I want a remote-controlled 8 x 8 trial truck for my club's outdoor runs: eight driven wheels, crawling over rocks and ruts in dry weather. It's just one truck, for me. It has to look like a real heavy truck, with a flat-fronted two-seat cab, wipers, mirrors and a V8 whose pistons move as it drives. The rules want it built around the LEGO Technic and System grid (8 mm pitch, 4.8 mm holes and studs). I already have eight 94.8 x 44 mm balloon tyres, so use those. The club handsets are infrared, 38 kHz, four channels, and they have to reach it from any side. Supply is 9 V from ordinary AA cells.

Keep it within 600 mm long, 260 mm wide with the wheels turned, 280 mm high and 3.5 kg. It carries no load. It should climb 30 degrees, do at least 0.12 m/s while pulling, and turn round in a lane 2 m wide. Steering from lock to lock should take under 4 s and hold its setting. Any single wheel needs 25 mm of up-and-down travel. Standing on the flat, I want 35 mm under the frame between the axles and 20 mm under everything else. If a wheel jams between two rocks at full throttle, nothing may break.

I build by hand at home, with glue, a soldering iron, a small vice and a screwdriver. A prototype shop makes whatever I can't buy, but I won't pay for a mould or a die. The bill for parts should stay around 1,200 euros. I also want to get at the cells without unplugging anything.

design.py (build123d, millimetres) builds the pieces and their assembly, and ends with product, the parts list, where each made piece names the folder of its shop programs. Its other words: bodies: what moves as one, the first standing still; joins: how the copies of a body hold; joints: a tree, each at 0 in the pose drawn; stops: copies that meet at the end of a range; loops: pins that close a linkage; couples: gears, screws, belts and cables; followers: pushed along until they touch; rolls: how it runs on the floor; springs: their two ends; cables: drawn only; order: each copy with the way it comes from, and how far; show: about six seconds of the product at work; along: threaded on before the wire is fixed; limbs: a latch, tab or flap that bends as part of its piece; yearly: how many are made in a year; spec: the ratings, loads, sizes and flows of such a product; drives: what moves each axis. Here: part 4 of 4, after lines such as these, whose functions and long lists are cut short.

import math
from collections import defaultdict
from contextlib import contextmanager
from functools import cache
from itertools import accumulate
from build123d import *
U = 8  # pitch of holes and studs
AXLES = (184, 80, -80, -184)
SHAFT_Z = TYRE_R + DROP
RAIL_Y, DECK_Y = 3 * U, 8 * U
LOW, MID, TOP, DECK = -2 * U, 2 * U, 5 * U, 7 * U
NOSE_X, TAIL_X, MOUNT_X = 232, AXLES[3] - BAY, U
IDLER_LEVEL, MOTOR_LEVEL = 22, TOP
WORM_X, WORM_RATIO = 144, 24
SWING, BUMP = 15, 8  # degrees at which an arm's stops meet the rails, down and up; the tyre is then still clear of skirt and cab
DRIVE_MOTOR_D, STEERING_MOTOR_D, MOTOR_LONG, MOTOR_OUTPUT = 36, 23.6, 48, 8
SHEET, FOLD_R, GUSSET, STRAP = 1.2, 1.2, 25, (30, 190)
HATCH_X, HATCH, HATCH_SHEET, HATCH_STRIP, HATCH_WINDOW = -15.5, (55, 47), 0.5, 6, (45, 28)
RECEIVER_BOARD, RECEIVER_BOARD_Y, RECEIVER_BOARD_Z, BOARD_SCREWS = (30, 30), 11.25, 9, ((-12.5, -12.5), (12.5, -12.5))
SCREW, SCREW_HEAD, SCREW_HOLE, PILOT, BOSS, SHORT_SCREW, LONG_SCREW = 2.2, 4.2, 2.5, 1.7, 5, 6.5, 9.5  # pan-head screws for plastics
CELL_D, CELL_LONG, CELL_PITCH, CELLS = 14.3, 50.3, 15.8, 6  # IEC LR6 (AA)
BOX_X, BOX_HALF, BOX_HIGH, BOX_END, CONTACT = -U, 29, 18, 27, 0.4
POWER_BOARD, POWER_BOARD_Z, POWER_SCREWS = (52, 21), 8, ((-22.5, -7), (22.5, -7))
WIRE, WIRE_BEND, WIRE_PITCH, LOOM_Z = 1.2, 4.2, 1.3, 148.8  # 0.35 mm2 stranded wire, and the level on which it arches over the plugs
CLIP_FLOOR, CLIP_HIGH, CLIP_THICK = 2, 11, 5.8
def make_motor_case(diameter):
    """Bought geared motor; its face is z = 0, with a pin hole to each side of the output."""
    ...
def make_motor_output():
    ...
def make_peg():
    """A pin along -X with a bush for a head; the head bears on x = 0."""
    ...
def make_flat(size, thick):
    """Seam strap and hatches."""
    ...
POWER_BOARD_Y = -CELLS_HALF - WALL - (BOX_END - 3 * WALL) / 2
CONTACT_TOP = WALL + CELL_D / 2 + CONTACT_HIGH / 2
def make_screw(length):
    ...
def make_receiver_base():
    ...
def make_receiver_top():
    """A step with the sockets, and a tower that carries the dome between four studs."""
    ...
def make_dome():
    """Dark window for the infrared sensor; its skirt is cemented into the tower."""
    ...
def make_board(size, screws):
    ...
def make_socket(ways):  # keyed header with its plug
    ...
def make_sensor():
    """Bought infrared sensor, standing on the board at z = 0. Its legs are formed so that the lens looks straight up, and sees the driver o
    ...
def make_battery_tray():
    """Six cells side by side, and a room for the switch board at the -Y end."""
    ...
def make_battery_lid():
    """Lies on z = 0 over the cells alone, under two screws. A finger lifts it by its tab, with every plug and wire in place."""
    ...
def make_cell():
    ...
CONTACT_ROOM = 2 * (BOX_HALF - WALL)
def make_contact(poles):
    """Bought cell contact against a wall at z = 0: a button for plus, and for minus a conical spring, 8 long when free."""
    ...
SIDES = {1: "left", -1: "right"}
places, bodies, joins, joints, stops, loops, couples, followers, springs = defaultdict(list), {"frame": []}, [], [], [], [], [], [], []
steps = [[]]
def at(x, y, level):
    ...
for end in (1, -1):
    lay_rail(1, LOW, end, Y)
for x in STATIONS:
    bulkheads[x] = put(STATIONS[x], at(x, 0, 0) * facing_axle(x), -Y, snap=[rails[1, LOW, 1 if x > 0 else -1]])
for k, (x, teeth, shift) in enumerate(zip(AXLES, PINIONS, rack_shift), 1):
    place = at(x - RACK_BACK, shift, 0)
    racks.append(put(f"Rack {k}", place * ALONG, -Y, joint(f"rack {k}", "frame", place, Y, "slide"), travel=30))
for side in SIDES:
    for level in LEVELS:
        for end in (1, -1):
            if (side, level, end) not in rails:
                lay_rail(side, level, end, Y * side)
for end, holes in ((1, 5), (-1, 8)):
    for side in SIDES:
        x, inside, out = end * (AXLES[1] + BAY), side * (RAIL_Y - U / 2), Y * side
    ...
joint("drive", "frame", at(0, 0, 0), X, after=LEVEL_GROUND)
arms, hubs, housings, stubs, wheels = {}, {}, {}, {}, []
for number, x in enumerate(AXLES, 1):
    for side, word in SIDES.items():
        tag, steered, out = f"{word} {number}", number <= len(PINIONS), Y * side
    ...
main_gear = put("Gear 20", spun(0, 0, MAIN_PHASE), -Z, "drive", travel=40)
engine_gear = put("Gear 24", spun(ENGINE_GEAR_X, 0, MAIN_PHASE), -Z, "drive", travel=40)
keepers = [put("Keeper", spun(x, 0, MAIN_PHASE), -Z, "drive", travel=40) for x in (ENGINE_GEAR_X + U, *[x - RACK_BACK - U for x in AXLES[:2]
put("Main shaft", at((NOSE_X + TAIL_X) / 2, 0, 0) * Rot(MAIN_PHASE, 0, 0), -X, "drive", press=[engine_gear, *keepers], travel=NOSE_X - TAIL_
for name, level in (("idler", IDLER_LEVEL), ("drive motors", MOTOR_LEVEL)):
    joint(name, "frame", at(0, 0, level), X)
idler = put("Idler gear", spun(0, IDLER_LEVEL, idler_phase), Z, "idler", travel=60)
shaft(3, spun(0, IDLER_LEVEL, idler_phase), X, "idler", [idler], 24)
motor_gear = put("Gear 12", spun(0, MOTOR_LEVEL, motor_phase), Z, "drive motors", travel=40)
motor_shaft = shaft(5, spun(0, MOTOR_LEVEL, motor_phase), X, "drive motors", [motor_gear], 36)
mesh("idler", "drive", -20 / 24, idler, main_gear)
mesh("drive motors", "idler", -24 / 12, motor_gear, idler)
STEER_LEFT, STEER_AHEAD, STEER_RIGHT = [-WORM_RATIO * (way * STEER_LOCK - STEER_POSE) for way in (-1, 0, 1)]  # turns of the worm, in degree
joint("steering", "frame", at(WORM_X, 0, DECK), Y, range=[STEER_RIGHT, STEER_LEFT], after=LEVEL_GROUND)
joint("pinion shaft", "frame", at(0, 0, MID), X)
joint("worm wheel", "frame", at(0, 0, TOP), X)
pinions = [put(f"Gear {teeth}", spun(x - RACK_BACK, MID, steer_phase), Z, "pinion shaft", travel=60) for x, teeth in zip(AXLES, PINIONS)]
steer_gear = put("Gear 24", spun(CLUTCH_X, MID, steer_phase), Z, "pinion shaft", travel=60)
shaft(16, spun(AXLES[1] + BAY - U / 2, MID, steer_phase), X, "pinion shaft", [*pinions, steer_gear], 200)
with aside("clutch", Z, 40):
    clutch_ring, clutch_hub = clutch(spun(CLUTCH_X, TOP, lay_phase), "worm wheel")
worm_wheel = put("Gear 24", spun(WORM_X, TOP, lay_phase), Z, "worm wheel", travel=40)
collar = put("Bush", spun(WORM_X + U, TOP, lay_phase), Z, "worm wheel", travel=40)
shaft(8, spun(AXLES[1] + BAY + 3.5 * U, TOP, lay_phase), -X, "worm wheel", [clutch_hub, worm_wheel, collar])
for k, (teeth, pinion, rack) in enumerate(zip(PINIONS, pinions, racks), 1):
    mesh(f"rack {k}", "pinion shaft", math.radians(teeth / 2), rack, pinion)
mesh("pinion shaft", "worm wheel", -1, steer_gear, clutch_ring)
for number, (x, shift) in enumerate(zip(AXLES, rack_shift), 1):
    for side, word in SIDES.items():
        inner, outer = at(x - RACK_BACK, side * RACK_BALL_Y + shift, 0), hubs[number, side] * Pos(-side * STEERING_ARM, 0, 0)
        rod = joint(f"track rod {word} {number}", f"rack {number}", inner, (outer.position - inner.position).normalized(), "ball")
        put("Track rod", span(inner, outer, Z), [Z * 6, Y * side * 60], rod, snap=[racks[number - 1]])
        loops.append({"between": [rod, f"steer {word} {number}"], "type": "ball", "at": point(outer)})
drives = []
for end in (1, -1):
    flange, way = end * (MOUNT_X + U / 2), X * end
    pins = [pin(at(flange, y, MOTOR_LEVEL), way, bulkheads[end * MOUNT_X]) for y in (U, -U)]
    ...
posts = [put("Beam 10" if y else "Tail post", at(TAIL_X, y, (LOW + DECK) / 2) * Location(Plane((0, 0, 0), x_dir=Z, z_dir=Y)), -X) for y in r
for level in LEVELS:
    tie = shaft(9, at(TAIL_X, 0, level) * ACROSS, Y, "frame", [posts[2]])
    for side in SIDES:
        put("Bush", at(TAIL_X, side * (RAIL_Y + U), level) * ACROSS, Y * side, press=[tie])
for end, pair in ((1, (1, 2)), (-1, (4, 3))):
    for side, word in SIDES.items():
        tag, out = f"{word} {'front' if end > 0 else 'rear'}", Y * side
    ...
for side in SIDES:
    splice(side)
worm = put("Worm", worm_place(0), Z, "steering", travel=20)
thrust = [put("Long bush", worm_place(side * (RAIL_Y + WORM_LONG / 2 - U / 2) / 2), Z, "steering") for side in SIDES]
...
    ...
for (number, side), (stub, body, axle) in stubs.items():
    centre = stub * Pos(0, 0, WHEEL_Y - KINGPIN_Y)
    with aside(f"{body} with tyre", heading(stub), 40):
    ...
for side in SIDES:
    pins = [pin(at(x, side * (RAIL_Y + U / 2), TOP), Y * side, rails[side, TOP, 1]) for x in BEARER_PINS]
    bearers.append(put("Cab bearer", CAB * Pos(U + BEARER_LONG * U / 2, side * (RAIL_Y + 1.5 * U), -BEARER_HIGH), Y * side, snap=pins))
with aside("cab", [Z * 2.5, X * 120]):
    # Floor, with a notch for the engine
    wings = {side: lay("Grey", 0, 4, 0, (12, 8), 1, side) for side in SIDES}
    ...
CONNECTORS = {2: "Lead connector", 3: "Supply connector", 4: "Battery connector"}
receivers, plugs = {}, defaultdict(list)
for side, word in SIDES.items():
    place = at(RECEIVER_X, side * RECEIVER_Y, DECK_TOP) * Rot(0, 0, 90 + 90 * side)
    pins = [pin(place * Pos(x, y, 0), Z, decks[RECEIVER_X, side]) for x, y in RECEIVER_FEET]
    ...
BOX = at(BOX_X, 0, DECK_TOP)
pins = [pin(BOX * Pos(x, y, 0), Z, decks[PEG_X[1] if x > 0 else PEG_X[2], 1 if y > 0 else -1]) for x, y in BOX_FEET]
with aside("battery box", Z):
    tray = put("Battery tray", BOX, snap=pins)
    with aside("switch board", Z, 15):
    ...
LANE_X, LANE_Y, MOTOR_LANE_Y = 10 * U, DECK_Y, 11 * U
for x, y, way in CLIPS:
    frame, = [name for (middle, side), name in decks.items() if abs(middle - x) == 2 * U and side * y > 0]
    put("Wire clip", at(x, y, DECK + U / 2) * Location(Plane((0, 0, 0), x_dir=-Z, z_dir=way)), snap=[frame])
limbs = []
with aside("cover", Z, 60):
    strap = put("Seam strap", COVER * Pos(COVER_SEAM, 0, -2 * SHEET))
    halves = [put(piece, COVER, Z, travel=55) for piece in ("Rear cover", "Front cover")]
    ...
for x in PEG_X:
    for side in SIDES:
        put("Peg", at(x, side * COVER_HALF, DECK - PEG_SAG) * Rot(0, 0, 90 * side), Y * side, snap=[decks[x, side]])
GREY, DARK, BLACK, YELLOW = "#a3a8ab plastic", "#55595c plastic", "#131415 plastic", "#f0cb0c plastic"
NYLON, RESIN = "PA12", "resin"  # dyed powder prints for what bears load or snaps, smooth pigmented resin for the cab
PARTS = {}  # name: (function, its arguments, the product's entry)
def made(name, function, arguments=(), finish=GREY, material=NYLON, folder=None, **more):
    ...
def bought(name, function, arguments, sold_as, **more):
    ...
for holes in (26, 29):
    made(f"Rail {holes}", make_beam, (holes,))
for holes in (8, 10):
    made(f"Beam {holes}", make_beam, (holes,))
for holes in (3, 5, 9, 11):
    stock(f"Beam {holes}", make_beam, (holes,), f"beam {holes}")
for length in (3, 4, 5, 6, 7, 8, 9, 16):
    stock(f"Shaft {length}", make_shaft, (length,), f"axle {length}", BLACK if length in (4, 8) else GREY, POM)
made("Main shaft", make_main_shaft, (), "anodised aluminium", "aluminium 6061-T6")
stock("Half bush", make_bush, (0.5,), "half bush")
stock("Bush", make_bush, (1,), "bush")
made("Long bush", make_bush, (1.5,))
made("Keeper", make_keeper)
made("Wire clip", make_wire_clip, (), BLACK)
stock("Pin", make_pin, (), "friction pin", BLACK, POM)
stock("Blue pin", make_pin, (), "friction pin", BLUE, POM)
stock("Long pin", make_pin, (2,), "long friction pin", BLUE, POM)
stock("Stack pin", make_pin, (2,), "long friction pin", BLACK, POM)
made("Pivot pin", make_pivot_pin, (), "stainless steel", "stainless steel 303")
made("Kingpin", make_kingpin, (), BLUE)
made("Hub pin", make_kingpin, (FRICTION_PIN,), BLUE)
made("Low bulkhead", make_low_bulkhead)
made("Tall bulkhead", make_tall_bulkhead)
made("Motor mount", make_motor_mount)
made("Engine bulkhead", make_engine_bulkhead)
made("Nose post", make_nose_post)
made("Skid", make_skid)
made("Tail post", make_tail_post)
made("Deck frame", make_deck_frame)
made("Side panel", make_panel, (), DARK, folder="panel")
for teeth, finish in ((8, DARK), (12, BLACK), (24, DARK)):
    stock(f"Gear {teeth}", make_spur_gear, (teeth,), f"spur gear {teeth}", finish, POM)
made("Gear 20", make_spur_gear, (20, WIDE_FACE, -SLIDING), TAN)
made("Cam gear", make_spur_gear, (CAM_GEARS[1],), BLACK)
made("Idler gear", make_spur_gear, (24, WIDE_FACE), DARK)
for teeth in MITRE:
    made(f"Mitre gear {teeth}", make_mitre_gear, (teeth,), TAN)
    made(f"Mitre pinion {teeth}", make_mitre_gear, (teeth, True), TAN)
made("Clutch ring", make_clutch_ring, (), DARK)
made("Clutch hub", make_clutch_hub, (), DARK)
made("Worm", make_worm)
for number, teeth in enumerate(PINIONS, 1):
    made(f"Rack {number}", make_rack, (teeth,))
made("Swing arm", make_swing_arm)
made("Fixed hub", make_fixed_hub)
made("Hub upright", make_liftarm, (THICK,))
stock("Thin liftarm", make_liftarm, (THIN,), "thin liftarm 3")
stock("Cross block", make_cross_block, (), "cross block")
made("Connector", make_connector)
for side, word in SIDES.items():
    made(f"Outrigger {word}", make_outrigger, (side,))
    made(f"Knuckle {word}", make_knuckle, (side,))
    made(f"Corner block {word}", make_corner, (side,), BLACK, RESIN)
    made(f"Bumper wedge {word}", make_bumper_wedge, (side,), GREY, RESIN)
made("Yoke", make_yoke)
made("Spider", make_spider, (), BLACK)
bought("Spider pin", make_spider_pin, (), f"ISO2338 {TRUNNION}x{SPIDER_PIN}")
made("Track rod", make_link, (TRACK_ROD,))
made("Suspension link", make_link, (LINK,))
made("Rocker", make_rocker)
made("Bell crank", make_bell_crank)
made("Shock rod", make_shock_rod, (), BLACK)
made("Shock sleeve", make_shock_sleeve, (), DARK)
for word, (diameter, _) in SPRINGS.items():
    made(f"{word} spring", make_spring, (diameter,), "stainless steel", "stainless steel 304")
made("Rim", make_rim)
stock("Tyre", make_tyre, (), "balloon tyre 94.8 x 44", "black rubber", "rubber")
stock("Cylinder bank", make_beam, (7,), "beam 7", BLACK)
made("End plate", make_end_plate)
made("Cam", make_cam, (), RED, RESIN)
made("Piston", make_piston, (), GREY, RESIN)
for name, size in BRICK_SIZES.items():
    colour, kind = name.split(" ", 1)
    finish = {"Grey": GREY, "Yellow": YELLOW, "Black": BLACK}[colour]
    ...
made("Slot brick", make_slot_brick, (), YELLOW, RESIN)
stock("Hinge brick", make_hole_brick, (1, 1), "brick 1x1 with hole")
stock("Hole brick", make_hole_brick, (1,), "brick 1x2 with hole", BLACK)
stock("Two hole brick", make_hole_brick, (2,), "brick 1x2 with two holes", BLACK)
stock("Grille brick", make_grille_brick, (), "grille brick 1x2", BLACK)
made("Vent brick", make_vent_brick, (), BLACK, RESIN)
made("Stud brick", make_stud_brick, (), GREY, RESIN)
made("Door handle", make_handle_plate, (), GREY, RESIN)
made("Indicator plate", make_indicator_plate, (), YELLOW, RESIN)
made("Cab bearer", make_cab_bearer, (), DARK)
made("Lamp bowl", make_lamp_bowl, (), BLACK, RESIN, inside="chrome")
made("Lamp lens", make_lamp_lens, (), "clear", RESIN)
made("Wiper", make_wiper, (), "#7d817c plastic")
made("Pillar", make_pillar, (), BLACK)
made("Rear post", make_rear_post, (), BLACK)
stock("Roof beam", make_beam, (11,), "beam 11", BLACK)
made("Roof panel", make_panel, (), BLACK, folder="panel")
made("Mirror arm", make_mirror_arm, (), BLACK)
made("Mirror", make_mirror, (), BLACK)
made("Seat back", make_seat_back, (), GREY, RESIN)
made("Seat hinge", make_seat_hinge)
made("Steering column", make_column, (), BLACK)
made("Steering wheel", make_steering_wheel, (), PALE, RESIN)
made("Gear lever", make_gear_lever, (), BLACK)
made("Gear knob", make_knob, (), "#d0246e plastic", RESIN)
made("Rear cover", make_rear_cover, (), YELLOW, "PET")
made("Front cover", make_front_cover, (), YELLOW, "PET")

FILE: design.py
made("Seam strap", make_flat, (STRAP, SHEET), YELLOW, "PET")
made("Hatch", make_flat, (HATCH, HATCH_SHEET), YELLOW, "PET", flexible=True)
made("Peg", make_peg, (), YELLOW)
made("Receiver base", make_receiver_base, (), DARK)
made("Receiver top", make_receiver_top)
made("Receiver dome", make_dome, (), "#0c0a10 plastic", RESIN)  # clear resin with a black dye that passes infrared
made("Receiver board", make_board, (RECEIVER_BOARD, BOARD_SCREWS), "green", "FR4")
made("Switch board", make_board, (POWER_BOARD, POWER_SCREWS), "green", "FR4")
made("Battery tray", make_battery_tray)
made("Battery lid", make_battery_lid, (), DARK)
for name, sold_as, grams in (("Drive motor", "planetary gear motor 9 V 5 W, 146 rpm at 14.5 N cm, with thermistor and lead", 69),
                             ("Steering motor", "planetary gear motor 9 V 3 W, 275 rpm at 3.63 N cm, with thermistor and lead", 31)):
    bought(name, make_motor_case, (DRIVE_MOTOR_D if name == "Drive motor" else STEERING_MOTOR_D,), sold_as, finish=GREY, grams=grams - 1)
    bought(f"{name} output", make_motor_output, (), sold_as, finish="orange plastic", grams=1)
for name, length in (("Short screw", SHORT_SCREW), ("Long screw", LONG_SCREW)):
    bought(name, make_screw, (length,), f"TAPPING {SCREW}x{length}")
for count, name in CONNECTORS.items():
    bought(name, make_socket, (count,), f"connector JST XH {count} ways 3 A a contact, header and plug", finish="white plastic", grams=count / 4)
bought("IR sensor", make_sensor, (), "infrared receiver TSOP38238, 38 kHz, 5 V", finish="black plastic", grams=0.4)
bought("Cell", make_cell, (), "CELL AA", grams=23)
for name, poles in (("Plus contact", "+"), ("Minus contact", "-"), ("Link contact", "-+")):
    bought(name, make_contact, (poles,), f"AA battery {name.lower()}, nickel-plated spring steel", finish="nickel", material="spring steel", flexible=True)

# Supply: six AA cells, 9 V: 1.4 A running, 2.5 A with every clutch slipping, and 4.5 A for a moment as all motors start. Two wires and two contacts
# a pole (6 A) take it to a resettable fuse (1.6 A hold, 3.2 A trip) and two MOSFETs. The slide switch behind the right hatch works their gates and is
# the only stop; they also block cells that lie the wrong way round.
# Each receiver makes 5 V, 10 mA for its infrared sensor and decoder, and feeds two H-bridges (2 A peak) from the 9 V. A suppressor diode takes what the
# motors give back when the truck is pushed; without a signal the bridges brake. Two switches on each receiver choose one of four channels.
# The third wire of the supply leads joins both sensors' outputs: whichever sees the handset, both decoders get the same command at the same time.
# Left receiver: front drive motor (1.8 A stalled) and steering motor (0.85 A). Right receiver: rear drive motor. There are no brakes or encoders.
cables = []


def wire(colour, *corners):
    """A wire along straight runs, with a bend at each corner."""
    ways = [(b - a).normalized() for a, b in zip(corners, corners[1:])]
    through = [(corners[0], ways[0])]
    for corner, before, after in zip(corners[1:], ways, ways[1:]):
        through += [(corner - before * WIRE_BEND, before), (corner + after * WIRE_BEND, after)]
    through.append((corners[-1], ways[-1]))
    cables.append({"d": WIRE, "finish": f"{colour} plastic", "through": [["frame", list(place), list(way)] for place, way in through]})


def run(tier, *corners):
    """Corners (x, y) of the wire that lies so many from the floor of the clips."""
    return [Vector(x, y, SHAFT_Z + DECK + U / 2 + CLIP_FLOOR + WIRE / 2 + tier * WIRE_PITCH) for x, y in corners]


def arch(end, *corners):
    """By way of the corners (x, y) over the plugs, and down into one."""
    return [*[Vector(x, y, LOOM_Z) for x, y in (*corners, (end.X, end.Y))], end]


def into(end, tier, lane):
    """From the cross lane along y = lane to a receiver, and down into its plug."""
    return [*run(tier, (-LANE_X, lane), (end.X, lane)), *arch(end, (end.X, lane))]


left, right, box = plugs[receivers[1]], plugs[receivers[-1]], plugs[switch_board]
for k, colour in enumerate(("red", "black")):
    apart = (k - 0.5) * WIRE_PITCH
    # Steering motor and front drive motor
    tail = at(WORM_X + apart, RAIL_Y + 1.5 * U + MOTOR_LONG - 1, DECK).position
    wire(colour, tail, Vector(tail.X, MOTOR_LANE_Y, tail.Z), *run(3 + k, (tail.X, MOTOR_LANE_Y), (13 * U, MOTOR_LANE_Y)),
         *run(k, (11 * U, LANE_Y), (-LANE_X, LANE_Y)), *into(left[2][1 - k], k, RAIL_Y))
    tail = at(MOUNT_X + U / 2 + MOTOR_LONG - 1, -apart, MOTOR_LEVEL + U).position
    wire(colour, tail, Vector(LANE_X, tail.Y, tail.Z), *run(2 + k, (LANE_X, tail.Y), (LANE_X, LANE_Y), (-LANE_X, LANE_Y)), *into(left[0][1 - k], 2 + k, RAIL_Y))
    # Rear drive motor: its short lead lies on the backbone
    tail, end = Vector(-tail.X, tail.Y, tail.Z), right[0][k]
    wire(colour, tail, Vector(U - LANE_X, tail.Y, tail.Z), *run(0, (U - LANE_X, tail.Y), (end.X, tail.Y), (end.X, -RAIL_Y)), *arch(end, (end.X, -RAIL_Y)))

# Supply leads: signal, minus and plus
for number, (ends, lane, tiers) in enumerate(((right[1], -RAIL_Y, (0, 1, 2)), (left[1], 2 * U, (5, 4, 3)))):
    for k, (colour, start, end, tier) in enumerate(zip(("white", "black", "red"), box[number], ends, tiers)):
        y = -LANE_Y - (3 * number + k) * WIRE_PITCH
        wire(colour, *arch(start, (BOX_X - BOX_HALF - U, y), (start.X, y))[::-1], *run(tier, (2 * U - LANE_X, y), (-LANE_X, y)), *into(end, tier, lane))

# Battery wires: from the two end contacts along the tray's wall, under the lid
for k, end in enumerate(box[2]):
    minus, outer = divmod(k, 2)
    x, level = CONTACT_ROOM / 2 - (1.5 - outer) * WIRE, CONTACT_TOP + 0.8 + 2 * minus
    start, turn = cell_y(minus * (CELLS - 1)) + 5 - 4 * outer, POWER_BOARD_Y - 8 + 3.5 * minus
    corners = [(BOX * Pos(corner)).position for corner in ((CONTACT_ROOM / 2 - WIRE / 2, start, CONTACT_TOP - WIRE / 2), (x, start - 6, level), (x, turn, level))]
    wire(("red", "black")[minus], *corners, *arch(end, (corners[-1].X, corners[-1].Y)))


def over_bump(number):
    return {f"swing {word} {k}": BUMP / 2 * (k == number and side < 0) for side, word in SIDES.items() for k in range(1, len(AXLES) + 1)}


def copies(name):
    function, arguments, _ = PARTS[name]
    shape = function(*arguments)
    return [place * shape for place in places[name]]


if __name__ == "__main__":
    assembly = Compound(children=[
        *copies("Rail 29"),  # Rail 29
        *copies("Rail 26"),  # Rail 26
        *copies("Engine bulkhead"),  # Engine bulkhead
        *copies("Tall bulkhead"),  # Tall bulkhead
        *copies("Low bulkhead"),  # Low bulkhead
        *copies("Motor mount"),  # Motor mount
        *copies("Rack 1"),  # Rack 1
        *copies("Rack 2"),  # Rack 2
        *copies("Pin"),  # Pin
        *copies("Beam 5"),  # Beam 5
        *copies("Beam 8"),  # Beam 8
        *copies("Swing arm"),  # Swing arm
        *copies("Mitre pinion 12"),  # Mitre pinion 12
        *copies("Mitre gear 12"),  # Mitre gear 12
        *copies("Yoke"),  # Yoke
        *copies("Shaft 5"),  # Shaft 5
        *copies("Spider"),  # Spider
        *copies("Spider pin"),  # Spider pin
        *copies("Knuckle left"),  # Knuckle left
        *copies("Kingpin"),  # Kingpin
        *copies("Clutch ring"),  # Clutch ring
        *copies("Clutch hub"),  # Clutch hub
        *copies("Gear 8"),  # Gear 8
        *copies("Shaft 3"),  # Shaft 3
        *copies("Mitre pinion 20"),  # Mitre pinion 20
        *copies("Mitre gear 20"),  # Mitre gear 20
        *copies("Knuckle right"),  # Knuckle right
        *copies("Fixed hub"),  # Fixed hub
        *copies("Hub pin"),  # Hub pin
        *copies("Shaft 9"),  # Shaft 9
        *copies("Gear 20"),  # Gear 20
        *copies("Gear 24"),  # Gear 24
        *copies("Keeper"),  # Keeper
        *copies("Main shaft"),  # Main shaft
        *copies("Idler gear"),  # Idler gear
        *copies("Gear 12"),  # Gear 12
        *copies("Shaft 16"),  # Shaft 16
        *copies("Bush"),  # Bush
        *copies("Shaft 8"),  # Shaft 8
        *copies("Track rod"),  # Track rod
        *copies("Drive motor"),  # Drive motor
        *copies("Drive motor output"),  # Drive motor output
        *copies("Beam 10"),  # Beam 10
        *copies("Tail post"),  # Tail post
        *copies("Shock rod"),  # Shock rod
        *copies("Front spring"),  # Front spring
        *copies("Shock sleeve"),  # Shock sleeve
        *copies("Half bush"),  # Half bush
        *copies("Bell crank"),  # Bell crank
        *copies("Pivot pin"),  # Pivot pin
        *copies("Rocker"),  # Rocker
        *copies("Suspension link"),  # Suspension link
        *copies("Rear spring"),  # Rear spring
        *copies("Long pin"),  # Long pin
        *copies("Side panel"),  # Side panel
        *copies("Beam 11"),  # Beam 11
        *copies("Beam 9"),  # Beam 9
        *copies("Worm"),  # Worm
        *copies("Long bush"),  # Long bush
        *copies("Outrigger left"),  # Outrigger left
        *copies("Steering motor"),  # Steering motor
        *copies("Steering motor output"),  # Steering motor output
        *copies("Outrigger right"),  # Outrigger right
        *copies("Deck frame"),  # Deck frame
        *copies("Cam gear"),  # Cam gear
        *copies("Blue pin"),  # Blue pin
        *copies("Beam 3"),  # Beam 3
        *copies("End plate"),  # End plate
        *copies("Cam"),  # Cam
        *copies("Cylinder bank"),  # Cylinder bank
        *copies("Piston"),  # Piston
        *copies("Stack pin"),  # Stack pin
        *copies("Nose post"),  # Nose post
        *copies("Skid"),  # Skid
        *copies("Shaft 6"),  # Shaft 6
        *copies("Hub upright"),  # Hub upright
        *copies("Thin liftarm"),  # Thin liftarm
        *copies("Cross block"),  # Cross block
        *copies("Connector"),  # Connector
        *copies("Shaft 7"),  # Shaft 7
        *copies("Rim"),  # Rim
        *copies("Tyre"),  # Tyre
        *copies("Cab bearer"),  # Cab bearer
        *copies("Grey plate 8x12"),  # Grey plate 8x12
        *copies("Grey plate 4x8"),  # Grey plate 4x8
        *copies("Grey brick 4x4x3"),  # Grey brick 4x4x3
        *copies("Grey tile 2x4"),  # Grey tile 2x4
        *copies("Hinge brick"),  # Hinge brick
        *copies("Seat hinge"),  # Seat hinge
        *copies("Seat back"),  # Seat back
        *copies("Yellow brick 1x4x5"),  # Yellow brick 1x4x5
        *copies("Steering column"),  # Steering column
        *copies("Steering wheel"),  # Steering wheel
        *copies("Black brick 1x1x5"),  # Black brick 1x1x5
        *copies("Gear lever"),  # Gear lever
        *copies("Gear knob"),  # Gear knob
        *copies("Yellow plate 1x12"),  # Yellow plate 1x12
        *copies("Black plate 1x10"),  # Black plate 1x10
        *copies("Black plate 1x8"),  # Black plate 1x8
        *copies("Black plate 1x4"),  # Black plate 1x4
        *copies("Yellow plate 1x10"),  # Yellow plate 1x10
        *copies("Black brick 1x1"),  # Black brick 1x1
        *copies("Grille brick"),  # Grille brick
        *copies("Vent brick"),  # Vent brick
        *copies("Hole brick"),  # Hole brick
        *copies("Yellow brick 1x8"),  # Yellow brick 1x8
        *copies("Yellow brick 1x4"),  # Yellow brick 1x4
        *copies("Black brick 1x6"),  # Black brick 1x6
        *copies("Black brick 1x4"),  # Black brick 1x4
        *copies("Black tile 1x4"),  # Black tile 1x4
        *copies("Black tile 1x6"),  # Black tile 1x6
        *copies("Lamp bowl"),  # Lamp bowl
        *copies("Lamp lens"),  # Lamp lens
        *copies("Wiper"),  # Wiper
        *copies("Yellow plate 1x2"),  # Yellow plate 1x2
        *copies("Yellow plate 1x5"),  # Yellow plate 1x5
        *copies("Indicator plate"),  # Indicator plate
        *copies("Yellow brick 1x6x5"),  # Yellow brick 1x6x5
        *copies("Door handle"),  # Door handle
        *copies("Yellow brick 1x2x4"),  # Yellow brick 1x2x4
        *copies("Black brick 1x8"),  # Black brick 1x8
        *copies("Corner block left"),  # Corner block left
        *copies("Yellow plate 2x2"),  # Yellow plate 2x2
        *copies("Black plate 2x2"),  # Black plate 2x2
        *copies("Slot brick"),  # Slot brick
        *copies("Yellow brick 1x1"),  # Yellow brick 1x1
        *copies("Corner block right"),  # Corner block right
        *copies("Yellow brick 1x16"),  # Yellow brick 1x16
        *copies("Black brick 1x5x5"),  # Black brick 1x5x5
        *copies("Black brick 1x2"),  # Black brick 1x2
        *copies("Two hole brick"),  # Two hole brick
        *copies("Black plate 1x2"),  # Black plate 1x2
        *copies("Roof beam"),  # Roof beam
        *copies("Roof panel"),  # Roof panel
        *copies("Rear post"),  # Rear post
        *copies("Pillar"),  # Pillar
        *copies("Shaft 4"),  # Shaft 4
        *copies("Mirror arm"),  # Mirror arm
        *copies("Mirror"),  # Mirror
        *copies("Stud brick"),  # Stud brick
        *copies("Grey plate 1x12"),  # Grey plate 1x12
        *copies("Bumper wedge left"),  # Bumper wedge left
        *copies("Bumper wedge right"),  # Bumper wedge right
        *copies("Grey tile 1x6"),  # Grey tile 1x6
        *copies("Receiver base"),  # Receiver base
        *copies("Receiver board"),  # Receiver board
        *copies("Lead connector"),  # Lead connector
        *copies("Supply connector"),  # Supply connector
        *copies("IR sensor"),  # IR sensor
        *copies("Receiver top"),  # Receiver top
        *copies("Long screw"),  # Long screw
        *copies("Receiver dome"),  # Receiver dome
        *copies("Battery tray"),  # Battery tray
        *copies("Switch board"),  # Switch board
        *copies("Battery connector"),  # Battery connector
        *copies("Short screw"),  # Short screw
        *copies("Plus contact"),  # Plus contact
        *copies("Link contact"),  # Link contact
        *copies("Minus contact"),  # Minus contact
        *copies("Cell"),  # Cell
        *copies("Battery lid"),  # Battery lid
        *copies("Wire clip"),  # Wire clip
        *copies("Seam strap"),  # Seam strap
        *copies("Rear cover"),  # Rear cover
        *copies("Front cover"),  # Front cover
        *copies("Hatch"),  # Hatch
        *copies("Peg"),  # Peg
    ])

product = {
    "name": "8 x 8 trial truck of construction elements",
    "yearly": 1,  # a club member's own truck
    "pieces": {name: entry for name, (_, _, entry) in PARTS.items()},
    "bodies": bodies, "joins": joins, "joints": joints, "stops": stops, "loops": loops, "couples": couples, "followers": followers, "springs": springs, "limbs": limbs,
    "drives": drives, "cables": cables, "order": steps[0],
    "rolls": {"along": [1, 0, 0], "wheels": wheels, "driven_by": "wheel left 4"},
    "show": [{"move": {"steering": STEER_AHEAD, **over_bump(0)}, "seconds": 0.8}, {"move": {"drive": 720, **over_bump(0)}, "seconds": 2, "steady": True},
             *[{"move": {**over_bump(number), "drive": 720 + 216 * step}, "seconds": 0.4, "steady": True} for step, number in enumerate((1, 2, 3, 4, 0), 1)],
             {"move": {"steering": STEER_RIGHT, **over_bump(0)}, "seconds": 0.8}, {"move": {"steering": 0, **over_bump(0)}, "seconds": 1}],
    "spec": {"size": [530, 232, 246], "grams": 3000, "volts": 9},
}
